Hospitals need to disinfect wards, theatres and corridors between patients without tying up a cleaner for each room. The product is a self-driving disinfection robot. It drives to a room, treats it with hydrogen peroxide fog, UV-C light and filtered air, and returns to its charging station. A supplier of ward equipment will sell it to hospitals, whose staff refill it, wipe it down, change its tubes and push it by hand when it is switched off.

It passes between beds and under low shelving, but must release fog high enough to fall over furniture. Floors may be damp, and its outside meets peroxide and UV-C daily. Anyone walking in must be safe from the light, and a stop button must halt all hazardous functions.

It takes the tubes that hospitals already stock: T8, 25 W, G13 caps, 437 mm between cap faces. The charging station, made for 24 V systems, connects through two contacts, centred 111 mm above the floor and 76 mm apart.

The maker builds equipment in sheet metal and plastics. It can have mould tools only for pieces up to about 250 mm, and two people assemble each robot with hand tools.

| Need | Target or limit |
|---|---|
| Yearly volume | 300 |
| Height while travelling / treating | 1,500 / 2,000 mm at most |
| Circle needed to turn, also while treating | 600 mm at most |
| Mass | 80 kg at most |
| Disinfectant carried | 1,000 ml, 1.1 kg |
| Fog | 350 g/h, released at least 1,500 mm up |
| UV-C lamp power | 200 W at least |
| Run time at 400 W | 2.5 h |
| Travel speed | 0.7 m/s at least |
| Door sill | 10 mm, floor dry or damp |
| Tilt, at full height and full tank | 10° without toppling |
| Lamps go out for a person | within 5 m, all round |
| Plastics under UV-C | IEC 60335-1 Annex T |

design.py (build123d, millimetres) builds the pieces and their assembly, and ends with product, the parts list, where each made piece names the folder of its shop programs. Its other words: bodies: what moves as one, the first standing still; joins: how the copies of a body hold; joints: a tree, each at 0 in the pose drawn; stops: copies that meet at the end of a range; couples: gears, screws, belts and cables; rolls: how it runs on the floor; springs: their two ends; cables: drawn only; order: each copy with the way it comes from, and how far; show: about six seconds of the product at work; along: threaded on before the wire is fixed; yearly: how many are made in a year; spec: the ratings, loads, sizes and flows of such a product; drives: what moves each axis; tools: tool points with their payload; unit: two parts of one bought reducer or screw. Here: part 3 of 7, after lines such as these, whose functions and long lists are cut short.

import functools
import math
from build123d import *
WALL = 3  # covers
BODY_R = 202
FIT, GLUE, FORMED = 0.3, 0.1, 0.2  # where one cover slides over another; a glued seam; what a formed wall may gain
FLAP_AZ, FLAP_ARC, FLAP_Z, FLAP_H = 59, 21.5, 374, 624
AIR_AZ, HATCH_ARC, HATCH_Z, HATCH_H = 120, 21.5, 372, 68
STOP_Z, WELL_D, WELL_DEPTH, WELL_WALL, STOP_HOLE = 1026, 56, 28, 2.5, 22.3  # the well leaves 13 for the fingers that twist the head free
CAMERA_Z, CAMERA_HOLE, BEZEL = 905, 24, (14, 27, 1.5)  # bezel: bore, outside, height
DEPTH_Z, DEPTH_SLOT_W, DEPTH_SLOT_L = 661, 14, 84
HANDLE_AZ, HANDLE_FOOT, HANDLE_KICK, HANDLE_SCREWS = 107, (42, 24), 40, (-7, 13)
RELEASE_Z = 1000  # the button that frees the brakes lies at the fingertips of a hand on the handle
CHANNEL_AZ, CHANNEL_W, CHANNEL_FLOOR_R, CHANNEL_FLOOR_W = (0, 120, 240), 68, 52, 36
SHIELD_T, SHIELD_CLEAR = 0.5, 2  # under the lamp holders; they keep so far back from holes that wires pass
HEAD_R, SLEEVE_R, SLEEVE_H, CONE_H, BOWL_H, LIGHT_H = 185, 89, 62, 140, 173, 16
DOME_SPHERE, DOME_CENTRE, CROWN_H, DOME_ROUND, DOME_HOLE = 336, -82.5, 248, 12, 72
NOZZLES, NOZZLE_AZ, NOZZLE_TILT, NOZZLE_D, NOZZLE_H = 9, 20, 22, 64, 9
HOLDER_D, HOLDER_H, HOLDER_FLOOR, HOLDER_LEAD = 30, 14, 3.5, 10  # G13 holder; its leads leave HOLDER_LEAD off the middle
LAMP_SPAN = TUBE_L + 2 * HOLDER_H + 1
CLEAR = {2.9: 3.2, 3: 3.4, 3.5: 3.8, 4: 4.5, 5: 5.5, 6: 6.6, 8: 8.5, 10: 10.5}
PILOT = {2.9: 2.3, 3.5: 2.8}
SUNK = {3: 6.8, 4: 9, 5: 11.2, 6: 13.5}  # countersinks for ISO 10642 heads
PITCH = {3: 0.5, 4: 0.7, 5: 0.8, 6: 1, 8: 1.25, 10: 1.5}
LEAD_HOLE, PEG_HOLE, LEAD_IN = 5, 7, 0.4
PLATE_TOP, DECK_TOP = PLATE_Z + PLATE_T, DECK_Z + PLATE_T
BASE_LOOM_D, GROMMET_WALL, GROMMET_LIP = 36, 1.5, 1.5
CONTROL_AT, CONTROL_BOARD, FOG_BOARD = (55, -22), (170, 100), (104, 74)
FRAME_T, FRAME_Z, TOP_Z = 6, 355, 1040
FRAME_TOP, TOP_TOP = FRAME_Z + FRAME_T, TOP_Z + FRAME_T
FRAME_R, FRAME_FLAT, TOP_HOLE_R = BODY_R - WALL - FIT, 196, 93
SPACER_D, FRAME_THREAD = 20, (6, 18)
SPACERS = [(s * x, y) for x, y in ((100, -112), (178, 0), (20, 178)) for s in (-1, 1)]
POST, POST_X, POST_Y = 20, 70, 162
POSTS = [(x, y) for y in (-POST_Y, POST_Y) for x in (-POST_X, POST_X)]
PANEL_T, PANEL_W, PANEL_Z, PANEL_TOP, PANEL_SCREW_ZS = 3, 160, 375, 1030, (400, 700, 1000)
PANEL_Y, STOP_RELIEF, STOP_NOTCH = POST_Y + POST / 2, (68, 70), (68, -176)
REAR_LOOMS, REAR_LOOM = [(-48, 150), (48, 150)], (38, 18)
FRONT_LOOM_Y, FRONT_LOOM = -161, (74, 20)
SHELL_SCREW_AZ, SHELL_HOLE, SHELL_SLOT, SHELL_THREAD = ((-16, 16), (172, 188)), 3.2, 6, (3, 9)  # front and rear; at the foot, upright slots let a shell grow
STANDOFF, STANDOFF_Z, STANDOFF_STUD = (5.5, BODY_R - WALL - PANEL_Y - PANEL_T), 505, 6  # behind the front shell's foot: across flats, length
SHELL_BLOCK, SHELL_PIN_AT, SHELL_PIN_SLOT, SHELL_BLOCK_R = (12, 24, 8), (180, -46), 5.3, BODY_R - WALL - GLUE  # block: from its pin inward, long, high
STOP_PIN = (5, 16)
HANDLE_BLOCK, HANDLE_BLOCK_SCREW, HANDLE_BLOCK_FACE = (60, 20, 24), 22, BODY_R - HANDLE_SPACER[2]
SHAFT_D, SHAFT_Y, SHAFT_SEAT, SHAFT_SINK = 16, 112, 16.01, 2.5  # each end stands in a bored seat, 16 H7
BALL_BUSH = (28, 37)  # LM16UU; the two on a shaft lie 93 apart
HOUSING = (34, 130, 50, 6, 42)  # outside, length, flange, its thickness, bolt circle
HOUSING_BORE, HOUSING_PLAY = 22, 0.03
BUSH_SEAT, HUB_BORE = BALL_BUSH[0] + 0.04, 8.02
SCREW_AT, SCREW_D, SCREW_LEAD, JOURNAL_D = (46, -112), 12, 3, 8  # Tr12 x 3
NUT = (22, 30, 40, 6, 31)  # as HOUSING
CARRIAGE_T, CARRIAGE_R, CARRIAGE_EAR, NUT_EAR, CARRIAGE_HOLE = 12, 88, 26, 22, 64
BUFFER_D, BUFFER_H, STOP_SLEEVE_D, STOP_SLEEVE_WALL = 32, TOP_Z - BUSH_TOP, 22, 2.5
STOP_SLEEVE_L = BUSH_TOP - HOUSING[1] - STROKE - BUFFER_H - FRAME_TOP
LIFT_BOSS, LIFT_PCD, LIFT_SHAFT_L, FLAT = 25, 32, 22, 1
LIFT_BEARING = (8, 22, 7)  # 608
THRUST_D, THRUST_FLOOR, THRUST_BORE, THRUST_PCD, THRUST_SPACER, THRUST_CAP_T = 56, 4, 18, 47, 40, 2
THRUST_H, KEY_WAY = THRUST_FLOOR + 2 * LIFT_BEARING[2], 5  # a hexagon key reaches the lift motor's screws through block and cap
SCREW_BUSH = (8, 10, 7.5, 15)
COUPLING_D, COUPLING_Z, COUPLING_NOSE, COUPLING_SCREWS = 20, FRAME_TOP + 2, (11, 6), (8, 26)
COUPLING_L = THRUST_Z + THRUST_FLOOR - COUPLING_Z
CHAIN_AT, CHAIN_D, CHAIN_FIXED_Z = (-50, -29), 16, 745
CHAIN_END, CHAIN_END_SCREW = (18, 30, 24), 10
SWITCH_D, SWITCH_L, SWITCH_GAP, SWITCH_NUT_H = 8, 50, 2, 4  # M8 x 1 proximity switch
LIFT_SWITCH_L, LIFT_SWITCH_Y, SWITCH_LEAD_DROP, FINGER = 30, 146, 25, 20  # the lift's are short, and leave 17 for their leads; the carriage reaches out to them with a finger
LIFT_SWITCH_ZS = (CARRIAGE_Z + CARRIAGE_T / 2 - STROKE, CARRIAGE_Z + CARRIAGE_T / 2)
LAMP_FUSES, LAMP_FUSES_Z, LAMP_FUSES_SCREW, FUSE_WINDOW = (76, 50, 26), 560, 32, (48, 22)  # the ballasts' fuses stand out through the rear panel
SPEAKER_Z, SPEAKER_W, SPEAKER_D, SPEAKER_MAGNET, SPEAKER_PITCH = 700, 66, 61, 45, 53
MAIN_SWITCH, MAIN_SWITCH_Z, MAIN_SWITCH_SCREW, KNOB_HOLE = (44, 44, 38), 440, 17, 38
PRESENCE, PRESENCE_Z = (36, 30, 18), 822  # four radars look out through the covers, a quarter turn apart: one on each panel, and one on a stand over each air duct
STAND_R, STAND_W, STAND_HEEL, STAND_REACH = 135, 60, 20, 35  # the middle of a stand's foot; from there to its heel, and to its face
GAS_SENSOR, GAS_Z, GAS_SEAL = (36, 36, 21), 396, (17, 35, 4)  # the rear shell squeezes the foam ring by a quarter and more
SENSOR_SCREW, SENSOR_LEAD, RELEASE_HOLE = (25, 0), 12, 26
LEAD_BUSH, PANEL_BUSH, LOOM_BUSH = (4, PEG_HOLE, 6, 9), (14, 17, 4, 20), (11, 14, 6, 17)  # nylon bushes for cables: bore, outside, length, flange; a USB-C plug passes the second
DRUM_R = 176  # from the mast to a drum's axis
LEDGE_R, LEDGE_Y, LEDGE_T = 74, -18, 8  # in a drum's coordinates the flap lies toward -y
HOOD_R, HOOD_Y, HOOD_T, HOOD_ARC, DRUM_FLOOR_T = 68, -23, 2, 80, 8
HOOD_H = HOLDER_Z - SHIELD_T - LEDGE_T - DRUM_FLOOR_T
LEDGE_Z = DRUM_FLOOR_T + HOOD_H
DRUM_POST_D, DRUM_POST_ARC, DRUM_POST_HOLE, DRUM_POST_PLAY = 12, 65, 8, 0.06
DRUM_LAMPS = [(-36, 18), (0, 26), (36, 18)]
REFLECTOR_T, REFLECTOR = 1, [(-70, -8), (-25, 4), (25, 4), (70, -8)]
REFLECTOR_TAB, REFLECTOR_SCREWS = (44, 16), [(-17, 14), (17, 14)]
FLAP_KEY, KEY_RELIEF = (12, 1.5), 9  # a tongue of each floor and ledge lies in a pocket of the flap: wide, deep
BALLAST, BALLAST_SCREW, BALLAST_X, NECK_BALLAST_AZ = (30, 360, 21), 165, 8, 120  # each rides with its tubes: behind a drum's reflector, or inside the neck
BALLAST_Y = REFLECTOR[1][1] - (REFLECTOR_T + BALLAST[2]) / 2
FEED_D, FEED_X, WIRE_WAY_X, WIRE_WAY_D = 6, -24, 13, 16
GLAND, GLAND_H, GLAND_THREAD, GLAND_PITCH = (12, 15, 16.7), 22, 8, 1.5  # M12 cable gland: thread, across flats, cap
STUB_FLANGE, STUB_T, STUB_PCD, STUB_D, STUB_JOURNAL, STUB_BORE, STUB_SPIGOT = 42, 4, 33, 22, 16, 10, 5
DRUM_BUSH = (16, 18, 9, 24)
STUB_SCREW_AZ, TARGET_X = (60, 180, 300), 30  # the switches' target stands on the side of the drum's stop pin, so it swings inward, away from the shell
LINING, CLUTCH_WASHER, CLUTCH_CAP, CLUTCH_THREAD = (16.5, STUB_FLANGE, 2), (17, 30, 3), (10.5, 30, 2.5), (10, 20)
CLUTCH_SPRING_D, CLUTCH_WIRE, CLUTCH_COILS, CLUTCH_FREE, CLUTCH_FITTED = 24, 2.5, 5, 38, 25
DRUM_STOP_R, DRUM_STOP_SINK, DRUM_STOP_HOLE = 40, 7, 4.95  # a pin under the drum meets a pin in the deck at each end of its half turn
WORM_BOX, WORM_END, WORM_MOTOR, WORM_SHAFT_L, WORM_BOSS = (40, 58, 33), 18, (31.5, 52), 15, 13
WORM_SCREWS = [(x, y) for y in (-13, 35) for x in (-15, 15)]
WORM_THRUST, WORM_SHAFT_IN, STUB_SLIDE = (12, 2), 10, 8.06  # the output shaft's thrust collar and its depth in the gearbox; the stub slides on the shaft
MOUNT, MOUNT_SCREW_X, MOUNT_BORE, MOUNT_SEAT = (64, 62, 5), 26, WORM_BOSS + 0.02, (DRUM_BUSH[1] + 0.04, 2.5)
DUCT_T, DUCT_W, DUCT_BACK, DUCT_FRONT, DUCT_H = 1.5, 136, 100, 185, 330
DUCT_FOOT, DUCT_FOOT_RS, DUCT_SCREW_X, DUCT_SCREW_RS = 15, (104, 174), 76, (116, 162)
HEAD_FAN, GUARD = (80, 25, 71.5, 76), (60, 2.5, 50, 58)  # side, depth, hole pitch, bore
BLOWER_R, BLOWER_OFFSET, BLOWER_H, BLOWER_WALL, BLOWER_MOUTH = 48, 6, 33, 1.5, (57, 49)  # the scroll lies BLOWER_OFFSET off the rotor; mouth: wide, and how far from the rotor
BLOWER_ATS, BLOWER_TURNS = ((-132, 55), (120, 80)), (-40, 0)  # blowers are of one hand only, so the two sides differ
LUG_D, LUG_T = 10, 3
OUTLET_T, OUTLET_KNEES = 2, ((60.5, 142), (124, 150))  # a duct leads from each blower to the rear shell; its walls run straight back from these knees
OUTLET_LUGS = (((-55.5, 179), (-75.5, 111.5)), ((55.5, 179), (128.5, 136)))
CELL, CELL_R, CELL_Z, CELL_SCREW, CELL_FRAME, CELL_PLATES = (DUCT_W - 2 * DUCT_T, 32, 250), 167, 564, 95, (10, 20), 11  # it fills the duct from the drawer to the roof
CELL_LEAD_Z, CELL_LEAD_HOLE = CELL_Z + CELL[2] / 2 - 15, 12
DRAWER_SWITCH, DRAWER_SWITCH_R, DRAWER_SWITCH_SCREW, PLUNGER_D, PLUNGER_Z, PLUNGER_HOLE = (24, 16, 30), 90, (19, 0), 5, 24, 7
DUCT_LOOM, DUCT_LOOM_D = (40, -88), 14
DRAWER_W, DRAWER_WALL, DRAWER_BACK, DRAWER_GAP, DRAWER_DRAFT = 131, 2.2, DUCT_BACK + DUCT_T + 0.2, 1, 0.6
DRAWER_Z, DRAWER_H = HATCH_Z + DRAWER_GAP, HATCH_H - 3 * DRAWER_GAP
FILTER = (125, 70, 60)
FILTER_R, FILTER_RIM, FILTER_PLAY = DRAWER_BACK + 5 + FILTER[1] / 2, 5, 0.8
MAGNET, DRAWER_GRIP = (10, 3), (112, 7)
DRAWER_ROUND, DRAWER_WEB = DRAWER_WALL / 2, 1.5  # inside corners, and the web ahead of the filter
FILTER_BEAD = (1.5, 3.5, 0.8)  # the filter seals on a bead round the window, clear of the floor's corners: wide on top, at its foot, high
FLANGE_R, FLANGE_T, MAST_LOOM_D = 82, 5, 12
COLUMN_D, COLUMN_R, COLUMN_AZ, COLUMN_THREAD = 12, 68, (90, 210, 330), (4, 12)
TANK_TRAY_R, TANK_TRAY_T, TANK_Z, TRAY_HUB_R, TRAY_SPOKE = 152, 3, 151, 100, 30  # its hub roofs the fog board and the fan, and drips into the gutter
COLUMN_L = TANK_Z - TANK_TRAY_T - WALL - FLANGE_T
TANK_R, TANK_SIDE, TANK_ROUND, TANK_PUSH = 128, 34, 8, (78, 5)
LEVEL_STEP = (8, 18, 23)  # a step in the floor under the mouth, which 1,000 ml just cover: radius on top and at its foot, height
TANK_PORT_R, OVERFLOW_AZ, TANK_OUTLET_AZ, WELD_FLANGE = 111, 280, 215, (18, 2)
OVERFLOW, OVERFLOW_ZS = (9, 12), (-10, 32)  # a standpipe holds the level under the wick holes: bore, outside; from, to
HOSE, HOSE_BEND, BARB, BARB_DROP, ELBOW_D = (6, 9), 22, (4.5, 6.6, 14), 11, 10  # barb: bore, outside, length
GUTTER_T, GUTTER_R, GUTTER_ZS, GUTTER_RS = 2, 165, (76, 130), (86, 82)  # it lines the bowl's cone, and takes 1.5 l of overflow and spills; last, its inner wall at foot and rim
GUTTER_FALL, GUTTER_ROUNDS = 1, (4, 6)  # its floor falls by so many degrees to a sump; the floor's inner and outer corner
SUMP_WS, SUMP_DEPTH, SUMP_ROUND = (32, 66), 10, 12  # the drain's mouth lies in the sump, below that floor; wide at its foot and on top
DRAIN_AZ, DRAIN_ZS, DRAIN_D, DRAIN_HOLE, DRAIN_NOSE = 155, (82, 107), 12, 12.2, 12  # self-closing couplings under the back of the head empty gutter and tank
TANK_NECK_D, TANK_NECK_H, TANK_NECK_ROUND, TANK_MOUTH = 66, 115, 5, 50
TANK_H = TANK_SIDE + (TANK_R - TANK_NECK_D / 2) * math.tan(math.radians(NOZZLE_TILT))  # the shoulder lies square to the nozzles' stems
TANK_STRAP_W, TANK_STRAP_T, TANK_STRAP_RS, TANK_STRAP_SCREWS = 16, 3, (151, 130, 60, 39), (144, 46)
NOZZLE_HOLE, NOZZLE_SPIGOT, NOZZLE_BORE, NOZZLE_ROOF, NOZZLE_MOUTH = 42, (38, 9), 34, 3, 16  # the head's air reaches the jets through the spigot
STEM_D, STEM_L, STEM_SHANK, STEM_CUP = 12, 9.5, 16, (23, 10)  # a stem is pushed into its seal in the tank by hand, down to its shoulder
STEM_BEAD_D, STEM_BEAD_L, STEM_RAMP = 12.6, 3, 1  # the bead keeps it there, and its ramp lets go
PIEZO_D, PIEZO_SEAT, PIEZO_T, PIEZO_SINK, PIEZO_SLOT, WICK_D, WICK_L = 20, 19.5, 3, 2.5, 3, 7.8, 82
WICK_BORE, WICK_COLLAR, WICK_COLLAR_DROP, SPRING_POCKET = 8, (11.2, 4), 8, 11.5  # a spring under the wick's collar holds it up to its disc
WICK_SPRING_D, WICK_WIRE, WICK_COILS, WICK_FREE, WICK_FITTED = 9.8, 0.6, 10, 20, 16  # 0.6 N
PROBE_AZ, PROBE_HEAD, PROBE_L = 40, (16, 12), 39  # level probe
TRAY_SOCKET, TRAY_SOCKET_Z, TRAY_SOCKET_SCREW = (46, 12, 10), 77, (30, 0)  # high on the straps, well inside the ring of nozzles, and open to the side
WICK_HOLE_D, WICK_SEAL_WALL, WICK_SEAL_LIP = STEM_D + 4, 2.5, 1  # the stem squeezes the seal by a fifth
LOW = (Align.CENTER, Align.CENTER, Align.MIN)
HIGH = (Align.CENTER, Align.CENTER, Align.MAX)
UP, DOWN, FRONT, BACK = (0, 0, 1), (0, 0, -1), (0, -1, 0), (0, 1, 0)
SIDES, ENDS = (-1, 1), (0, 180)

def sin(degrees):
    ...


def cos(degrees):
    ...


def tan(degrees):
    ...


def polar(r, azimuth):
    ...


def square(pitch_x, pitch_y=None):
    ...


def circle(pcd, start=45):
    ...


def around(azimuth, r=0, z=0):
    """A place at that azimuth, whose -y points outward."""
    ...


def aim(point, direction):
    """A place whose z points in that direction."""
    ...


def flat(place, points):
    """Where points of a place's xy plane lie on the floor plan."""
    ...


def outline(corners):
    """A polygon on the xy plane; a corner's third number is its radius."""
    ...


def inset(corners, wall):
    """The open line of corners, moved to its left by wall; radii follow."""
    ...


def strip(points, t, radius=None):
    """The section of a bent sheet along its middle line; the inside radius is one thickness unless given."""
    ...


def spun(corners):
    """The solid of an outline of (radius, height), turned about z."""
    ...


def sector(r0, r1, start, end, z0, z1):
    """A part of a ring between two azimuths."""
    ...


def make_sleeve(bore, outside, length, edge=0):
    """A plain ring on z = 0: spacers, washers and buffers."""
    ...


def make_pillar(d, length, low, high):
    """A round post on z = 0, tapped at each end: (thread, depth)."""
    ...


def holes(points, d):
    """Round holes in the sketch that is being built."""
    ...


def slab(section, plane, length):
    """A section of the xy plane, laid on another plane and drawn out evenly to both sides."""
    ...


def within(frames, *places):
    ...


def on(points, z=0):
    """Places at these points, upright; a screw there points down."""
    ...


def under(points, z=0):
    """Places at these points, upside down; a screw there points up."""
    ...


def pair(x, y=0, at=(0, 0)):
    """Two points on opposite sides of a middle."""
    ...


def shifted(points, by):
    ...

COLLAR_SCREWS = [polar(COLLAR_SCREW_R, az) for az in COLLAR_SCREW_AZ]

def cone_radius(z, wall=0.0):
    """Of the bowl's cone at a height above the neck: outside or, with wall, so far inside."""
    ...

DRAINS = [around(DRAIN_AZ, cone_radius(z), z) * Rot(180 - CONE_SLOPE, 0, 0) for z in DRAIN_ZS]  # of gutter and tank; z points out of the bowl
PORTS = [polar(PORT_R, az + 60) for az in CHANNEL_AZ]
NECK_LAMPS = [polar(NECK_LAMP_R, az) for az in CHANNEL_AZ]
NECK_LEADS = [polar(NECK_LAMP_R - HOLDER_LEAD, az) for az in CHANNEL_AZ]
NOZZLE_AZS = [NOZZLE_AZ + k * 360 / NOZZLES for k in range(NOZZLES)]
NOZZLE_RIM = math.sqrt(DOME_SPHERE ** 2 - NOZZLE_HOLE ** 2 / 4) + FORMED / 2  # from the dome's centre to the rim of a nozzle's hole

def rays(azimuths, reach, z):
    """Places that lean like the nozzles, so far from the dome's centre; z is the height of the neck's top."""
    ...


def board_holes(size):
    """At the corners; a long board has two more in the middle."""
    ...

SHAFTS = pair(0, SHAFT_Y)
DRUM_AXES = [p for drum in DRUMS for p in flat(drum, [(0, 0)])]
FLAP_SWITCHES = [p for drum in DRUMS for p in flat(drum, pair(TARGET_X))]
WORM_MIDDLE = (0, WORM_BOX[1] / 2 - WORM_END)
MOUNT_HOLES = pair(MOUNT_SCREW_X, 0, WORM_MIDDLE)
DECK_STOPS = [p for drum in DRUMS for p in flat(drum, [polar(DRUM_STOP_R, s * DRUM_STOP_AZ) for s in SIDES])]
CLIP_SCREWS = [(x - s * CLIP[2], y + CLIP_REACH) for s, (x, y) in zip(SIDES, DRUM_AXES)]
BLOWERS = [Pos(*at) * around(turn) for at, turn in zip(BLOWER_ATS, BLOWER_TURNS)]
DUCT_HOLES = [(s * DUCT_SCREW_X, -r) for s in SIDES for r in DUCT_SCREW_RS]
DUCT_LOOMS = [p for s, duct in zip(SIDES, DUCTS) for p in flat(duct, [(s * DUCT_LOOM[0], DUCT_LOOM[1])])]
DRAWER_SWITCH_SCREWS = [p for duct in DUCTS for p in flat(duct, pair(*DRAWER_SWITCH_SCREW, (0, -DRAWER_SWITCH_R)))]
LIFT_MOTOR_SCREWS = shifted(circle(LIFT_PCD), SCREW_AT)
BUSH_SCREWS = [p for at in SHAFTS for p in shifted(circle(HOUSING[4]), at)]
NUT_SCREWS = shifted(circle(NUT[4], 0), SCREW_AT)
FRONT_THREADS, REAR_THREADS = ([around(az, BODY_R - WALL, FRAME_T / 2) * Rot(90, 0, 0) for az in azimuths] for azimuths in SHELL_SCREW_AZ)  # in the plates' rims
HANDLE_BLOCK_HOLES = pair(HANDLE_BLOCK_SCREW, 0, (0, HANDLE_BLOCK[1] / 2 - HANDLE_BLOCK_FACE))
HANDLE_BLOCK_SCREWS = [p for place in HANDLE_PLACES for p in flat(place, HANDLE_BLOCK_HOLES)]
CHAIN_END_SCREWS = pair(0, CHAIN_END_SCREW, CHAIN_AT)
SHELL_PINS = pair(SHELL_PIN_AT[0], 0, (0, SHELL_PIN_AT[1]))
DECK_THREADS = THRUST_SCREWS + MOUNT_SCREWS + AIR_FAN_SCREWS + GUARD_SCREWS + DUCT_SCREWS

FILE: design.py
def frame_outline():
    """What the two plates of the frame share. The shells lie on its rim at front and rear, and the flats let the rear one pass."""
    with BuildSketch() as plan:
        SlotCenterToCenter(2 * FIT, 2 * FRAME_R, rotation=90)
        Rectangle(2 * FRAME_FLAT, 3 * FRAME_R, mode=Mode.INTERSECT)
        holes(POSTS, CLEAR[6])
        holes(SHAFTS, CLEAR[8])
        holes(DRUM_AXES, DRUM_BUSH[1])
        with Locations(*REAR_LOOMS):
            SlotOverall(*REAR_LOOM, rotation=90, mode=Mode.SUBTRACT)
        with Locations((0, FRONT_LOOM_Y)):
            SlotOverall(*FRONT_LOOM, mode=Mode.SUBTRACT)
    return plan.sketch


def make_frame_deck():
    with BuildPart() as deck:
        with BuildSketch():
            add(frame_outline())
            holes(BLOWER_ATS, GUARD[3])
            holes(DUCT_LOOMS, DUCT_LOOM_D)
            holes(SPACERS, CLEAR[6])
            holes([SCREW_AT], LIFT_BOSS + 0.2)
            holes(LIFT_MOTOR_SCREWS, CLEAR[4])
            holes(DECK_STOPS, STOP_PIN[0])
            holes(DECK_THREADS, 4)
            holes(DRAWER_SWITCH_SCREWS, 3)
        extrude(amount=FRAME_T)
        with Locations(*on(SHAFTS, FRAME_T)):
            Hole(SHAFT_SEAT / 2, SHAFT_SINK)
        chamfer(deck.edges(Select.LAST).filter_by(GeomType.CIRCLE).group_by(Axis.Z)[-1], LEAD_IN)
        with Locations(*REAR_THREADS):
            Hole(SHELL_THREAD[0] / 2, SHELL_THREAD[1])
    return deck.part


def make_top_plate():
    with BuildPart() as plate:
        with BuildSketch():
            add(frame_outline())
            with Locations((0, STOP_NOTCH[1])):
                RectangleRounded(STOP_NOTCH[0], STOP_NOTCH[0], 5, align=(Align.CENTER, Align.MAX), mode=Mode.SUBTRACT)
            holes([(0, 0)], 2 * TOP_HOLE_R)
            holes([SCREW_AT], SCREW_BUSH[1])
            holes(FLAP_SWITCHES, SWITCH_D)
            holes(COLLAR_SCREWS + CLIP_SCREWS, 4)
            holes(SHELL_PINS, STOP_PIN[0])
            holes(HANDLE_BLOCK_SCREWS, CLEAR[5])
        extrude(amount=FRAME_T)
        with Locations(*under(SHAFTS)):
            Hole(SHAFT_SEAT / 2, SHAFT_SINK)
        chamfer(plate.edges(Select.LAST).filter_by(GeomType.CIRCLE).group_by(Axis.Z)[0], LEAD_IN)
        with Locations(*FRONT_THREADS, *REAR_THREADS):
            Hole(SHELL_THREAD[0] / 2, SHELL_THREAD[1])
    return plate.part


def make_frame_spacer():
    return make_pillar(SPACER_D, FRAME_Z - DECK_TOP, FRAME_THREAD, FRAME_THREAD)


POST_CROSS_HOLES = [aim((0, -POST / 2, z - FRAME_TOP), FRONT) for z in PANEL_SCREW_ZS]


def make_frame_post():
    length = TOP_Z - FRAME_TOP
    with BuildPart() as post:
        Box(POST, POST, length, align=LOW)
        with Locations((0, 0, 0), (0, 0, length)):
            Hole(FRAME_THREAD[0] / 2, FRAME_THREAD[1])
        with Locations(*POST_CROSS_HOLES):
            Hole(2)
    return post.part


def on_panel(x, *heights):
    return [(x, z - PANEL_Z) for z in heights]


PANELS = [Rot(0, 0, az) * Pos(0, -PANEL_Y, PANEL_Z) * Rot(90, 0, 0) for az in ENDS]  # front and rear; z points outward
PANEL_SCREWS = [p for s in SIDES for p in on_panel(s * POST_X, *PANEL_SCREW_ZS)]
SENSORS, BACK_SENSORS = on_panel(0, CAMERA_Z, DEPTH_Z, PRESENCE_Z), on_panel(0, GAS_Z, PRESENCE_Z)

SENSOR_SCREWS, BACK_SENSOR_SCREWS = ([p for at in places for p in pair(*SENSOR_SCREW, at)] for places in (SENSORS, BACK_SENSORS))
LIFT_SWITCHES = on_panel(SCREW_AT[0], *LIFT_SWITCH_ZS)
LIFT_SWITCH_LEADS = shifted(LIFT_SWITCHES, (0, -SWITCH_LEAD_DROP))
CHAIN_FIXED = on_panel(CHAIN_AT[0], CHAIN_FIXED_Z + CHAIN_END[1] / 2)
LAMP_FUSES_AT, SPEAKER_AT = on_panel(0, LAMP_FUSES_Z, SPEAKER_Z)
LAMP_FUSES_SCREWS = pair(LAMP_FUSES_SCREW, 0, LAMP_FUSES_AT)
SPEAKER_SCREWS = shifted(square(SPEAKER_PITCH), SPEAKER_AT)
MAIN_SWITCH_AT = on_panel(0, MAIN_SWITCH_Z)
MAIN_SWITCH_SCREWS = pair(0, MAIN_SWITCH_SCREW, *MAIN_SWITCH_AT)
STANDOFF_AT = on_panel(0, STANDOFF_Z)


def make_sensor_panel():
    with BuildPart() as panel:
        with BuildSketch():
            RectangleRounded(PANEL_W, PANEL_TOP - PANEL_Z, 3, align=(Align.CENTER, Align.MIN))
            with Locations(*on_panel(0, PANEL_TOP)):
                RectangleRounded(STOP_RELIEF[0], 2 * STOP_RELIEF[1], 10, mode=Mode.SUBTRACT)
            holes(PANEL_SCREWS + pair(0, CHAIN_END_SCREW, *CHAIN_FIXED), CLEAR[4])
            holes(SENSORS, PANEL_BUSH[1])
            holes(LIFT_SWITCH_LEADS, SENSOR_LEAD)
            holes(SENSOR_SCREWS + STANDOFF_AT, 3)
            holes(LIFT_SWITCHES, SWITCH_D)
        extrude(amount=PANEL_T)
    return panel.part


def make_ballast_panel():
    with BuildPart() as panel:
        with BuildSketch():
            RectangleRounded(PANEL_W, PANEL_TOP - PANEL_Z, 3, align=(Align.CENTER, Align.MIN))
            holes(PANEL_SCREWS + LAMP_FUSES_SCREWS + MAIN_SWITCH_SCREWS, CLEAR[4])
            with Locations(LAMP_FUSES_AT):
                RectangleRounded(*FUSE_WINDOW, 2, mode=Mode.SUBTRACT)
            holes(MAIN_SWITCH_AT, STOP_HOLE)
            holes(BACK_SENSORS, PANEL_BUSH[1])
            holes([SPEAKER_AT], SPEAKER_D + 1)
            holes(BACK_SENSOR_SCREWS + SPEAKER_SCREWS, 3)
            holes(on_panel(0, RELEASE_Z), RELEASE_HOLE)
        extrude(amount=PANEL_T)
    return panel.part


def make_shell_block():
    """Glued in a wing of the front shell; its slot slides over a pin of the top plate, at the origin. Turned over, it serves the other side."""
    inward, length, height = SHELL_BLOCK
    with BuildPart() as block:
        with BuildSketch():
            with Locations((-inward, 0)):
                RectangleRounded(3 * inward, length, 2, align=(Align.MIN, Align.CENTER))
            with Locations(-Vector(SHELL_PIN_AT)):
                Circle(SHELL_BLOCK_R, mode=Mode.INTERSECT)
            SlotCenterPoint((0, length / 2), (0, -2), SHELL_PIN_SLOT, mode=Mode.SUBTRACT)
            with Locations((0, length / 2)):  # lead-in
                RegularPolygon(SHELL_PIN_SLOT, 4, mode=Mode.SUBTRACT)
        extrude(amount=height)
    return block.part


HANDLE_BLOCK_THREADS = [aim((t, -HANDLE_BLOCK_FACE, 0), FRONT) for t in HANDLE_SCREWS]


def make_handle_block():
    """The origin lies on the mast's axis, at half the block's height; turned over, it serves the other side."""
    with BuildPart() as block:
        with BuildSketch():
            with Locations((0, -HANDLE_BLOCK_FACE)):
                Rectangle(*HANDLE_BLOCK[:2], align=(Align.CENTER, Align.MIN))
            holes(HANDLE_BLOCK_HOLES, 5)
        extrude(amount=HANDLE_BLOCK[2] / 2, both=True)
        with Locations(*HANDLE_BLOCK_THREADS):
            Hole(2.5)
    return block.part


def make_stop_sleeve():
    return make_sleeve(STOP_SLEEVE_D - 2 * STOP_SLEEVE_WALL, STOP_SLEEVE_D, STOP_SLEEVE_L)


def make_carriage():
    ear, end = CARRIAGE_EAR, SHAFT_Y + CARRIAGE_EAR
    wide = SCREW_AT[0] + NUT_EAR
    with BuildPart() as carriage:
        with BuildSketch():
            Circle(CARRIAGE_R)
            add(outline([(-ear, -end, 20), (wide, -end, 10), (wide, 0), (ear, 0), (ear, end, 20), (-ear, end, 20)]))
            with Locations((SCREW_AT[0], SWITCH_GAP - LIFT_SWITCH_Y)):
                RectangleRounded(FINGER, FINGER, 3, align=(Align.CENTER, Align.MIN))
            holes([(0, 0)], CARRIAGE_HOLE)
            holes(SHAFTS, HOUSING[0])
            holes([SCREW_AT], NUT[0] + 0.5)
            holes(BUSH_SCREWS + NUT_SCREWS, 4)
            holes(PORTS, CLEAR[5])
            holes(NECK_LAMPS, 3)
            holes(NECK_LEADS, LEAD_BUSH[1])
            holes(CHAIN_END_SCREWS, CLEAR[4])
        extrude(amount=CARRIAGE_T)
    return carriage.part


def make_bush_housing():
    """Its flange stands on the carriage, z = 0; a ball bush lies against a shoulder in each end."""
    outside, length, flange, t, pcd = HOUSING
    with BuildPart() as housing:
        add(make_flanged_runner((outside - HOUSING_PLAY, length, flange, t, pcd), HOUSING_BORE, 45))
        with Locations((0, 0, t), (0, 0, t - length)):
            Hole(BUSH_SEAT / 2, BALL_BUSH[1])
        rims = housing.edges(Select.LAST).filter_by(GeomType.CIRCLE).sort_by(Axis.Z)
        chamfer([rims[0], rims[-1]], LEAD_IN)
    return housing.part


def make_thrust_block():
    r, seat = THRUST_D / 2, LIFT_BEARING[1] / 2
    with BuildPart() as block:
        add(spun([(THRUST_BORE / 2, 0), (r - 0.5, 0), (r, 0.5), (r, THRUST_H - 0.5), (r - 0.5, THRUST_H), (seat + 0.5, THRUST_H), (seat, THRUST_H - 0.5),
                  (seat, THRUST_FLOOR), (THRUST_BORE / 2, THRUST_FLOOR)]))
        with Locations(*circle(THRUST_PCD, 0)):
            Hole(CLEAR[4] / 2)
        with Locations(*circle(LIFT_PCD)):
            Hole(KEY_WAY / 2)
    return block.part


def make_thrust_cap():
    with BuildPart() as cap:
        with BuildSketch():
            Circle(THRUST_D / 2)
            holes([(0, 0)], THRUST_BORE)
            holes(circle(THRUST_PCD, 0), CLEAR[4])
            holes(circle(LIFT_PCD), KEY_WAY)
        extrude(amount=THRUST_CAP_T)
    return cap.part


COUPLING_SET = [aim((0, -COUPLING_D / 2, z), FRONT) for z in COUPLING_SCREWS]


def make_coupling():
    """Joins the lift motor to the lead screw; its nose bears on the lower thrust bearing. The set screws come from -y."""
    r, nose, bore, step = COUPLING_D / 2, COUPLING_NOSE[0] / 2, HUB_BORE / 2, COUPLING_L - COUPLING_NOSE[1]
    with BuildPart() as coupling:
        add(spun([(bore, 0), (r - 0.5, 0), (r, 0.5), (r, step - 0.5), (r - 0.5, step), (nose, step), (nose, COUPLING_L), (bore, COUPLING_L)]))
        with Locations(*COUPLING_SET):
            Hole(2, r)
    return coupling.part


# ================================================================ lamp drums
STUB_SCREWS = [polar(STUB_PCD / 2, az) for az in STUB_SCREW_AZ]
DRUM_LEADS = shifted(DRUM_LAMPS, (0, -HOLDER_LEAD))
POST_PLACES = [Pos(0, HOOD_Y) * around(180 + s * DRUM_POST_ARC, HOOD_R - HOOD_T - DRUM_POST_D / 2) for s in SIDES]
DRUM_POSTS = [p for place in POST_PLACES for p in flat(place, [(0, 0)])]
HOOD_SCREWS = [around(180 + s * DRUM_POST_ARC, HOOD_R, HOOD_H / 2 - GLUE) * Rot(90, 0, 0) for s in SIDES]
POST_PILOT = aim((0, -DRUM_POST_D / 2, HOOD_H / 2), FRONT)


FLAP_KEY_ZS = [FLAP_H / 2 + s * (FLAP_H / 2 - z) for s in SIDES for z in (DRUM_FLOOR_T / 2, LEDGE_Z + LEDGE_T / 2)]


def make_flap():
    with BuildPart() as flap:
        add(sector(BODY_R - WALL, BODY_R, -FLAP_ARC, FLAP_ARC, 0, FLAP_H))
        with BuildSketch(Plane.XZ.offset(BODY_R - WALL + FLAP_KEY[1])):
            with Locations(*[(0, z) for z in FLAP_KEY_ZS]):
                SlotCenterToCenter(LEDGE_T, FLAP_KEY[0], rotation=90)
        extrude(amount=-WALL, mode=Mode.SUBTRACT)
    return flap.part


def drum_plan():
    """A round plate, cut off where it meets the flap, with its tongue and the seats of two posts."""
    edge, tongue = DRUM_R - BODY_R + WALL, FLAP_KEY[0] - 2 * GLUE
    with BuildSketch() as plan:
        with Locations((0, LEDGE_Y)):
            Circle(LEDGE_R)
        with Locations((0, DRUM_R)):
            Circle(BODY_R - WALL - 0.05, mode=Mode.INTERSECT)
        with Locations(*pair((tongue + KEY_RELIEF) / 2, 0, (0, edge))):  # room for the cutter beside the tongue
            SlotCenterToCenter(1, KEY_RELIEF, rotation=90, mode=Mode.SUBTRACT)
        with Locations((0, edge + 0.5)):
            Rectangle(tongue, FLAP_KEY[1] + 0.5 - GLUE, align=(Align.CENTER, Align.MAX))
        holes(DRUM_POSTS, DRUM_POST_HOLE)
    return plan.sketch


def make_lamp_ledge():
    with BuildPart() as ledge:
        with BuildSketch():
            add(drum_plan())
            holes(DRUM_LAMPS + REFLECTOR_SCREWS, PILOT[2.9])
            holes(DRUM_LEADS, PEG_HOLE)
            holes([(WIRE_WAY_X, BALLAST_Y)], WIRE_WAY_D)
            holes([(FEED_X, BALLAST_Y)], GLAND[0])
        extrude(amount=LEDGE_T)
    return ledge.part


def make_ledge_shield():
    """Covers the face of a ledge that the tubes see. Holders and reflector clamp it, and the holders' pegs locate it."""
    with BuildPart() as shield:
        with BuildSketch() as plan:
            with Locations((0, LEDGE_Y)):
                Circle(LEDGE_R - GLUE)
            with Locations((0, DRUM_R)):
                Circle(BODY_R - WALL - FIT, mode=Mode.INTERSECT)
            fillet(plan.vertices().group_by(Axis.Y)[-1], SHIELD_CLEAR)
            holes(DRUM_LAMPS + REFLECTOR_SCREWS, CLEAR[2.9])
            holes(DRUM_LEADS, PEG_HOLE)
            with Locations((0, BALLAST_Y)):  # clears gland and wires with either face up
                SlotCenterToCenter(-2 * FEED_X, WIRE_WAY_D + 2 * SHIELD_CLEAR, mode=Mode.SUBTRACT)
        extrude(amount=SHIELD_T)
    return shield.part


def make_drum_hood():
    """Covers the wiring between floor and ledge, and comes off with two screws."""
    with BuildPart() as hood:
        add(sector(HOOD_R - HOOD_T, HOOD_R, 180 - HOOD_ARC, 180 + HOOD_ARC, 0, HOOD_H - 2 * GLUE))
        with Locations(*HOOD_SCREWS):
            Hole(CLEAR[2.9] / 2, 2 * HOOD_T)
    return hood.part


def make_drum_floor():
    """It stands out beyond the hood as a round lip."""
    with BuildPart() as floor:
        with BuildSketch():
            add(drum_plan())
            holes([(0, 0)], STUB_JOURNAL)
            holes(pair(DRUM_STOP_R), DRUM_STOP_HOLE)
            holes(STUB_SCREWS + pair(TARGET_X), PILOT[3.5])
        extrude(amount=DRUM_FLOOR_T)
    return floor.part


def make_drum_post():
    """Its spigots set a floor square and true to its ledge."""
    r, spigot, low, high = DRUM_POST_D / 2, (DRUM_POST_HOLE - DRUM_POST_PLAY) / 2, 0.5 - DRUM_FLOOR_T, HOOD_H + LEDGE_T - 0.5
    with BuildPart() as post:
        add(spun([(0, low), (spigot - 0.5, low), (spigot, low + 0.5), (spigot, 0), (r, 0), (r, HOOD_H), (spigot, HOOD_H), (spigot, high - 0.5), (spigot - 0.5, high), (0, high)]))
        with Locations(POST_PILOT):
            Hole(PILOT[2.9] / 2)
    return post.part


DRUM_BALLAST_HOLES = [aim((BALLAST_X, REFLECTOR[1][1] + REFLECTOR_T / 2, LAMP_SPAN / 2 + s * BALLAST_SCREW), BACK) for s in SIDES]


def make_drum_reflector():
    """Carries the ballast on its back. Its tabs point to the tubes' side, so both come out together once the tubes are out."""
    t, back = REFLECTOR_T, REFLECTOR[1][1]
    with BuildPart() as reflector:
        with Locations((0, 0, 2 * t)):
            add(extrude(strip(REFLECTOR, t), amount=LAMP_SPAN - 4 * t, mode=Mode.PRIVATE))
        tip = back + REFLECTOR_TAB[1]
        add(slab(strip([(tip, t / 2), (back, t / 2), (back, LAMP_SPAN - t / 2), (tip, LAMP_SPAN - t / 2)], t), Plane.YZ, REFLECTOR_TAB[0]))
        with Locations(*REFLECTOR_SCREWS):
            Hole(CLEAR[2.9] / 2)
        with Locations(*DRUM_LAMPS):  # the tabs stay clear of the holders
            Hole(HOLDER_D / 2 + 0.5)
        with Locations(*DRUM_BALLAST_HOLES):
            Hole(CLEAR[3] / 2, 2 * t)
    return reflector.part


MOUNT_Z = FRAME_Z - MOUNT[2]
STUB_Z, CLUTCH_SPRING_Z = FRAME_Z - 1, FLAP_Z + DRUM_FLOOR_T + CLUTCH_WASHER[2]
STUB_R, STUB_SOCKET = STUB_JOURNAL / 2 - 0.03, MOUNT_Z + WORM_SHAFT_L + 1 - STUB_Z


def shaft_socket():
    """The section of a hole for an 8 mm shaft with a flat toward -y."""
    with BuildSketch() as section:
        Circle(STUB_SLIDE / 2)
        with Locations((0, FLAT - STUB_SLIDE / 2)):
            Rectangle(STUB_SLIDE, 2 * FLAT, align=(Align.CENTER, Align.MAX), mode=Mode.SUBTRACT)
    return section.face()


def make_drive_stub():
    """From below: its journal, into which the gear motor's shaft slides; the clutch's flange; a spindle for drum floor and spring."""
    r, flange = STUB_R, STUB_FLANGE / 2
    shoulder, face, top = (z - STUB_Z for z in (FRAME_TOP + 1, FLAP_Z - LINING[2], CLUTCH_SPRING_Z + CLUTCH_FITTED))
    with BuildPart() as stub:
        add(spun([(0, 0), (r - 0.5, 0), (r, 0.5), (r, shoulder), (STUB_D / 2, shoulder), (STUB_D / 2, face - STUB_T), (flange, face - STUB_T), (flange, face),
                  (r, face), (r, top - 0.5), (r - 0.5, top), (0, top)]))
        extrude(shaft_socket(), amount=top, dir=UP, mode=Mode.SUBTRACT)
        with Locations((0, 0, top)):
            Hole((CLUTCH_THREAD[0] - PITCH[CLUTCH_THREAD[0]]) / 2, top - STUB_SOCKET)
            Hole(CLUTCH_THREAD[0] / 2, CLUTCH_THREAD[1])
    return stub.part


def make_clutch_spring():
    return make_sleeve(CLUTCH_SPRING_D - 2 * CLUTCH_WIRE, CLUTCH_SPRING_D, CLUTCH_FITTED)


def make_cable_stub():
    """Its flange lies on the drum, z = 0, with a spigot in the floor; its journal runs in the top plate's bush."""
    r, bore, flange = STUB_R, STUB_BORE / 2, STUB_FLANGE / 2
    shoulder, end = (z - FLAP_Z - FLAP_H for z in (TOP_Z - 3, TOP_TOP + 4))
    with BuildPart() as stub:
        add(spun([(bore, -STUB_SPIGOT), (r - 0.5, -STUB_SPIGOT), (r, 0.5 - STUB_SPIGOT), (r, 0), (flange, 0), (flange, STUB_T), (STUB_D / 2, STUB_T), (STUB_D / 2, shoulder),
                  (r, shoulder), (r, end - 0.5), (r - 0.5, end), (bore, end)]))
        with Locations(*STUB_SCREWS):
            Hole(CLEAR[3.5] / 2)
    return stub.part


def make_flap_motor_mount():
    """Its bore takes the gearbox's boss and its seat the end of the drum's bush, so shaft and bush lie in line. It is screwed to the deck from below."""
    with BuildPart() as mount:
        with BuildSketch():
            with Locations(WORM_MIDDLE):
                RectangleRounded(*MOUNT[:2], 8)
            holes(MOUNT_HOLES, CLEAR[4])
        extrude(amount=MOUNT[2])
        with Locations((0, 0, MOUNT[2])):
            CounterBoreHole(MOUNT_BORE / 2, MOUNT_SEAT[0] / 2, MOUNT_SEAT[1])
        chamfer(mount.edges(Select.LAST).filter_by(GeomType.CIRCLE).group_by(Axis.Z)[-1], LEAD_IN)
        with Locations(*on(WORM_SCREWS, MOUNT[2])):
            CounterSinkHole(CLEAR[4] / 2, SUNK[4] / 2, counter_sink_angle=90)
    return mount.part


# ================================================================ air modules; the origin lies on the mast's axis, and -y points outward
CELL_SCREWS = [aim((s * DUCT_W / 2, -CELL_R, CELL_Z - FRAME_TOP + k * CELL_SCREW), (s, 0, 0)) for s in SIDES for k in SIDES]
CELL_LEAD = aim((0, -DUCT_BACK, CELL_LEAD_Z - FRAME_TOP), BACK)
PLUNGER_WAY = aim((0, -DUCT_BACK, PLUNGER_Z), BACK)
ROOF_SCREWS = pair(*SENSOR_SCREW, (0, -STAND_R))
STAND_HOLES = [p for s in SIDES for p in flat(around(s * (AIR_AZ - 90)), pair(*SENSOR_SCREW))]  # a pair for each side
STAND_FACE = Pos(0, -STAND_REACH, PRESENCE_Z - FRAME_TOP - DUCT_H) * Rot(90, 0, 0)
STAND_THREADS = within([STAND_FACE], *on(pair(*SENSOR_SCREW)))


def make_air_duct():
    t = DUCT_T
    side, back = (DUCT_W - t) / 2, -DUCT_BACK - t / 2
    with BuildPart() as duct:
        add(slab(strip([(back, DUCT_H - 10), (back, DUCT_H - t / 2), (-BODY_R, DUCT_H - t / 2)], t), Plane.YZ, DUCT_W - 6 * t))
        Cylinder(BODY_R - WALL - 1, DUCT_H, align=LOW, mode=Mode.INTERSECT)
        add(slab(strip([(-side, -DUCT_FRONT), (-side, back), (side, back), (side, -DUCT_FRONT)], t), Plane.XY.offset(DUCT_H / 2), DUCT_H - 4 * t))
        for s in SIDES:
            foot = strip([(s * side, 10), (s * side, t / 2), (s * (DUCT_W / 2 + DUCT_FOOT), t / 2)], t)
            add(slab(foot, Plane.XZ.offset(sum(DUCT_FOOT_RS) / 2), DUCT_FOOT_RS[1] - DUCT_FOOT_RS[0]))
        with Locations(*DUCT_HOLES):
            Hole(CLEAR[4] / 2, 2 * t)
        with Locations(*CELL_SCREWS):
            Hole(CLEAR[4] / 2, 2 * t)
        with Locations(CELL_LEAD):
            Hole(CELL_LEAD_HOLE / 2, 2 * t)
        with Locations(PLUNGER_WAY):
            Hole(PLUNGER_HOLE / 2, 2 * t)
        with Locations(*on(ROOF_SCREWS, DUCT_H)):
            Hole(PILOT[2.9] / 2, 2 * t)
    return duct.part


BLOWER_LIPS = [(x - BLOWER_OFFSET - BLOWER_R, BLOWER_MOUTH[1] + 0.2) for x in (0, BLOWER_MOUTH[0])]


def outlet_duct(k):
    """A trough from a blower's mouth to the slots in the rear shell, as it lies in the plan. The frame deck, on z = 0, is its roof."""
    knees = sorted((SIDES[k] * x, y) for x, y in OUTLET_KNEES)
    walls = [[lip, knee, (knee[0], BODY_R)] for lip, knee in zip(flat(BLOWERS[k], BLOWER_LIPS), knees)]
    insides = [inset(wall, s * OUTLET_T) for s, wall in zip(SIDES, walls)]
    mouth = flat(BLOWERS[k], [(x - s * OUTLET_T, y - 5) for s, (x, y) in zip(SIDES, BLOWER_LIPS)])
    with BuildPart() as duct:
        extrude(outline(walls[0] + walls[1][::-1]), amount=-BLOWER_H)
        with Locations(*OUTLET_LUGS[k]):
            Cylinder(LUG_D / 2 + OUTLET_T, LUG_T, align=HIGH)
            Hole(CLEAR[4] / 2, LUG_T)
        extrude(outline([mouth[0], *insides[0], *insides[1][::-1], mouth[1]]), amount=OUTLET_T - BLOWER_H, mode=Mode.SUBTRACT)
        Cylinder(FRAME_R, BLOWER_H, align=HIGH, mode=Mode.INTERSECT)
    return duct.part


def make_right_outlet_duct():
    return outlet_duct(0)


def make_left_outlet_duct():
    return outlet_duct(1)


def make_radar_stand():
    """Turns a radar square to the side, and lifts it clear of the duct's steel roof. The origin is the middle of its foot."""
    t = PANEL_T
    upright = t / 2 - STAND_REACH
    with BuildPart() as stand:
        add(slab(strip([(STAND_HEEL, t / 2), (upright, t / 2), (upright, STAND_FACE.position.Z + PRESENCE[1] / 2)], t), Plane.YZ, STAND_W))
        with Locations(*STAND_HOLES):
            Hole(CLEAR[2.9] / 2, 2 * t)
        with Locations(STAND_FACE):
            Hole(PANEL_BUSH[1] / 2, 2 * t)
        with Locations(*STAND_THREADS):
            Hole(1.5, 2 * t)
    return stand.part


def drawer_plan(width, back, radius):
    with BuildSketch() as plan:
        with Locations((0, -back)):
            Rectangle(width, BODY_R, align=(Align.CENTER, Align.MAX))
        Circle(radius, mode=Mode.INTERSECT)
    return plan.sketch


def make_drawer_seat():
    with BuildPart() as seat:
        with BuildSketch():
            add(drawer_plan(DRAWER_W, DRAWER_BACK, FRAME_R))
            with Locations((0, -FILTER_R - 2)):
                RectangleRounded(FILTER[0] - 3 * FILTER_RIM, FILTER[1] - 4, 5, mode=Mode.SUBTRACT)
        extrude(amount=DRAWER_Z - FRAME_TOP)
    return seat.part


MAGNET_SEAT = aim((0, -DRAWER_BACK, DRAWER_H / 2), FRONT)
DRAWER_RIM = Plane(origin=(0, 0, DRAWER_H), x_dir=(-1, 0, 0), z_dir=DOWN)


def drawer_body():
    """The drawer's outside. Its underside stays flat to the edge, where it seals on the seat."""
    arc = HATCH_ARC - math.degrees(DRAWER_GAP / BODY_R)
    with BuildPart() as body:
        extrude(drawer_plan(DRAWER_W, DRAWER_BACK, BODY_R - 1), amount=DRAWER_H)
        add(sector(BODY_R - WALL, BODY_R, -arc, arc, 0, DRAWER_H))
        draft(body.faces().filter_by(Plane.XY, reverse=True), DRAWER_RIM, DRAWER_DRAFT)
        corners = body.edges().filter_by_position(Axis.Z, 1, DRAWER_H - 1).filter_by_position(Axis.X, -DRAWER_W / 2, DRAWER_W / 2).sort_by(Axis.Y)
        fillet(corners[:2], DRAWER_ROUND)
        fillet(corners[2:], DRAWER_ROUND + DRAWER_WALL)
    return body.part


def drawer_room(plan):
    """A room under a face of the rim, with its draft and its round corners."""
    with BuildPart() as room:
        extrude(plan, amount=DRAWER_H - DRAWER_WALL, dir=DOWN)
        draft(room.faces().filter_by(Plane.XY, reverse=True), DRAWER_RIM, DRAWER_DRAFT)
        fillet(room.edges().filter_by_position(Axis.Z, 0, DRAWER_H - 1), DRAWER_ROUND)
    return room.part


def drawer_grip():
    """The gap over the front, which takes the fingertips; it runs on outward."""
    half, low = DRAWER_GRIP[0] / 2, DRAWER_H - DRAWER_GRIP[1]
    notch = outline([(-half - 2, DRAWER_H + 1), (2 - half, low, 4), (half - 2, low, 4), (half + 2, DRAWER_H + 1)])
    return slab(notch, Plane.XZ.offset(BODY_R), 36)


def make_filter_drawer():
    window = FILTER[0] - 2 * FILTER_RIM, FILTER[1] - 2 * FILTER_RIM
    crest, foot, bead = FILTER_BEAD
    width, front = FILTER[0] + 2 * FILTER_PLAY, FILTER_R + FILTER[1] / 2 + 2 * FILTER_PLAY
    rib = FILTER_R - FILTER[1] / 2 - FILTER_PLAY - DRAWER_BACK
    with BuildSketch(DRAWER_RIM) as rooms:
        with Locations((0, -front)):
            Rectangle(width, front - DRAWER_BACK - DRAWER_WALL, align=(Align.CENTER, Align.MIN))
        with Locations((0, -DRAWER_BACK - rib / 2)):  # a rib carries the magnet and stops the filter
            Trapezoid(MAGNET[0] + 3 + 2 * rib, rib, 45, rotation=180, mode=Mode.SUBTRACT)
        add(drawer_plan(width, front + DRAWER_WEB, BODY_R - DRAWER_WALL - 0.3))
    with BuildPart() as drawer:
        add(drawer_body())
        for plan in rooms.sketch.faces():
            add(drawer_room(plan), mode=Mode.SUBTRACT)
        for z, margin in ((DRAWER_WALL, foot), (DRAWER_WALL + bead, crest)):
            with BuildSketch(Plane.XY.offset(z)):
                with Locations((0, -FILTER_R)):
                    RectangleRounded(*[side + 2 * margin for side in window], 3 + margin)
        loft(ruled=True)
        with BuildSketch():
            with Locations((0, -FILTER_R)):
                RectangleRounded(*window, 3)
        extrude(amount=DRAWER_WALL + bead, taper=-DRAWER_DRAFT, mode=Mode.SUBTRACT)
        with Locations(MAGNET_SEAT):
            Hole(MAGNET[0] / 2 + 0.1, MAGNET[1] - 0.2)
        add(drawer_grip(), mode=Mode.SUBTRACT)
    return drawer.part


# ================================================================ inside the head
COLUMNS = [polar(COLUMN_R, az) for az in COLUMN_AZ]
TANK_STRAP_FEET = [polar(TANK_STRAP_SCREWS[0], az) for az in CHANNEL_AZ]
STRAP_WING = Pos(0, -TANK_STRAP_RS[2] - TANK_STRAP_T / 2, TRAY_SOCKET_Z) * Rot(90, 0, 0)
WING_THREADS = within([STRAP_WING], *on(pair(*TRAY_SOCKET_SCREW)))


def make_head_flange():
    with BuildPart() as flange:
        with BuildSketch():
            Circle(FLANGE_R)
            holes([(0, 0)], HEAD_FAN[3])
            holes(square(HEAD_FAN[2]), 4)
            holes(PORTS, CLEAR[5])
            holes(NECK_LAMPS, 3)
            holes(NECK_LEADS, LEAD_BUSH[1])
            holes([CHAIN_AT], LOOM_BUSH[1])
        extrude(amount=FLANGE_T)
        with Locations(*under(COLUMNS)):
            CounterSinkHole(CLEAR[4] / 2, SUNK[4] / 2, counter_sink_angle=90)
    return flange.part


def make_head_column():
    return make_pillar(COLUMN_D, COLUMN_L, COLUMN_THREAD, COLUMN_THREAD)

def make_tank_tray():
    with BuildPart() as tray:
        with BuildSketch():
            Circle(TRAY_HUB_R)
            with Locations(*[around(az) for az in CHANNEL_AZ]):
                RectangleRounded(TRAY_SPOKE, TANK_TRAY_R, 5, align=(Align.CENTER, Align.MAX))
            holes(COLUMNS, CLEAR[4])
            holes(board_holes(FOG_BOARD) + TANK_STRAP_FEET, 3)
        extrude(amount=TANK_TRAY_T)
    return tray.part


def tank_body(wall=0.0):
    """The tank's outside or, with wall, the room in it."""
    neck, push, (top, foot, step) = TANK_NECK_D / 2, TANK_PUSH, LEVEL_STEP
    return spun(inset([(0, step), (top, step, 3), (foot, push[1], TANK_ROUND), (push[0], push[1], 10), (push[0] + 2 * push[1], 0, 10), (TANK_R, 0, TANK_ROUND),
                       (TANK_R, TANK_SIDE, TANK_ROUND), (neck, TANK_H, TANK_ROUND), (neck, TANK_NECK_H, TANK_NECK_ROUND), (0, TANK_NECK_H)], wall))


SHOULDER_REACH = TANK_R * sin(NOZZLE_TILT) + (TANK_Z + TANK_SIDE - DOME_CENTRE) * cos(NOZZLE_TILT)  # from the dome's centre
WICK_HOLES = rays([*NOZZLE_AZS, PROBE_AZ], SHOULDER_REACH, -TANK_Z)
STEM_H = round(NOZZLE_RIM + GROMMET_LIP + NOZZLE_H - NOZZLE_ROOF - PIEZO_T - SHOULDER_REACH - WICK_SEAL_LIP, 1)  # from a stem's shoulder to its disc
TANK_PORTS = [polar(TANK_PORT_R, az) for az in (OVERFLOW_AZ, TANK_OUTLET_AZ)]
TANK_PORT_DS = (OVERFLOW[1] + 0.1, HOSE[0])


def make_tank():
    with BuildPart() as tank:
        add(tank_body())
        add(tank_body(WALL), mode=Mode.SUBTRACT)
        with Locations((0, 0, TANK_NECK_H)):
            Hole(TANK_MOUTH / 2, 2 * WALL)
        with Locations(*WICK_HOLES):
            Hole(WICK_HOLE_D / 2, 2 * WALL)
        for at, d in zip(TANK_PORTS, TANK_PORT_DS):
            with Locations(at):
                Hole(d / 2, 2 * WALL)
    return tank.part


def make_overflow_pipe():
    """Its flange is spin-welded under the tank's floor, z = 0."""
    (bore, r), (low, high), flange, t = (d / 2 for d in OVERFLOW), OVERFLOW_ZS, WELD_FLANGE[0] / 2, WELD_FLANGE[1]
    with BuildPart() as pipe:
        add(spun([(bore, low), (r, low), (r, -t), (flange, -t), (flange, 0), (r, 0), (r, high - 0.5), (r - 0.5, high), (bore, high)]))
    return pipe.part


def over_gutter_floor(wall):
    """The room over the gutter's floor, with the sump's foot on z = 0 and toward -y."""
    (narrow, wide), reach = SUMP_WS, 2 * GUTTER_R
    half = [(narrow / 2, 0, SUMP_ROUND), (wide / 2, SUMP_DEPTH, SUMP_ROUND), (reach, SUMP_DEPTH)]
    floor = inset([(-x, *rest) for x, *rest in half[::-1]] + half, wall)
    with BuildPart() as room:
        extrude(Plane.XZ * outline([*floor, (reach, BOWL_H), (-reach, BOWL_H)]), amount=reach)
        with Locations((0, 0, SUMP_DEPTH + wall)):
            Box(2 * reach, 2 * reach, BOWL_H, align=LOW)
    return room.part


def gutter_body(wall=0.0, past=0.0):
    """The gutter's outside or, with wall, the room in it; past: how far it runs on over the rims."""
    (sump, rim), (foot, lip) = GUTTER_ZS, GUTTER_RS
    heights = (sump - GUTTER_T, rim + past)
    inner = [(foot + wall + (z - sump) * (lip - foot) / (rim - sump), z) for z in heights]
    outer = [(cone_radius(z, WALL + FORMED + wall), z) for z in heights]
    with BuildPart() as body:
        add(spun(inner[::-1] + outer))
        with Locations(around(DRAIN_AZ, foot, sump) * Rot(GUTTER_FALL, 0, 0) * Pos(0, foot)):
            add(over_gutter_floor(wall), mode=Mode.INTERSECT)
        for k, radius in enumerate(GUTTER_ROUNDS):
            side = body.faces().filter_by(GeomType.CONE).sort_by(SortBy.AREA)[k]
            fillet(side.edges().filter_by(lambda edge: edge.bounding_box().max.Z < rim - GUTTER_T), radius - wall)
    return body.part


def make_drip_gutter():
    with BuildPart() as gutter:
        add(gutter_body(0, 5))
        add(gutter_body(GUTTER_T, 10), mode=Mode.SUBTRACT)
        split(bisect_by=Plane.XY.offset(GUTTER_ZS[1]), keep=Keep.BOTTOM)
        Cylinder(GUTTER_R, BOWL_H, align=LOW, mode=Mode.INTERSECT)
        with Locations(*DRAINS):
            Hole(DRAIN_HOLE / 2, 2 * WALL + 1)
    return gutter.part


def make_nozzle_stem():
    """Stands in the tank on its shoulder, z = 0, and carries an atomiser in its cup. The dome lifts off over it, and the disc's lead lifts out of the slot."""
    stem, bead, shank, cup, top = STEM_D / 2, STEM_BEAD_D / 2, STEM_SHANK / 2, STEM_CUP[0] / 2, STEM_H + PIEZO_SINK
    with BuildPart() as holder:
        add(spun([(0, -STEM_L), (bead - 1, -STEM_L), (bead, 2 - STEM_L), (bead, STEM_BEAD_L - STEM_L), (stem, STEM_BEAD_L + STEM_RAMP - STEM_L), (stem, 0), (shank, 0),
                  (shank, top - STEM_CUP[1] - cup + shank), (cup, top - STEM_CUP[1]), (cup, top), (0, top)]))
        with Locations((0, 0, top)):
            CounterBoreHole(WICK_BORE / 2, PIEZO_SEAT / 2, PIEZO_SINK)
            Hole(SPRING_POCKET / 2, PIEZO_SINK + WICK_COLLAR_DROP + WICK_FITTED)
        with Locations((0, -cup, top)):
            Box(PIEZO_SLOT, cup, PIEZO_SINK, align=HIGH, mode=Mode.SUBTRACT)
    return holder.part


def make_wick():
    """Its tip is z = 0."""
    with BuildPart() as wick:
        add(make_can(WICK_D, -WICK_L, 0))
        add(make_can(WICK_COLLAR[0], -WICK_COLLAR_DROP, WICK_COLLAR[1] - WICK_COLLAR_DROP))
    return wick.part


def make_wick_spring():
    return make_sleeve(WICK_SPRING_D - 2 * WICK_WIRE, WICK_SPRING_D, WICK_FITTED)


def make_tank_strap():
    """Holds the tank down, and carries the dome and, on its wings, a socket; it lies toward -y."""
    t, (tip, side, riser, end) = TANK_STRAP_T, TANK_STRAP_RS
    shoulder = [(-r, TANK_SIDE + (TANK_R - r) * tan(NOZZLE_TILT) + t / 2 / cos(NOZZLE_TILT)) for r in (side, riser)]
    top = CROWN_H - WALL - TANK_Z - t / 2
    with BuildPart() as strap:
        add(slab(strip([(-tip, t / 2), (-side, t / 2), *shoulder, (-riser, top), (-end, top)], t), Plane.YZ, TANK_STRAP_W))
        with BuildSketch(Plane(STRAP_WING)):
            SlotCenterToCenter(2 * TRAY_SOCKET_SCREW[0], TRAY_SOCKET[1])
            holes(pair(*TRAY_SOCKET_SCREW), 3)
        extrude(amount=-t)
        with Locations((0, -TANK_STRAP_SCREWS[0])):
            Hole(CLEAR[3] / 2)
        with Locations((0, -TANK_STRAP_SCREWS[1])):
            Hole(1.5)
    return strap.part
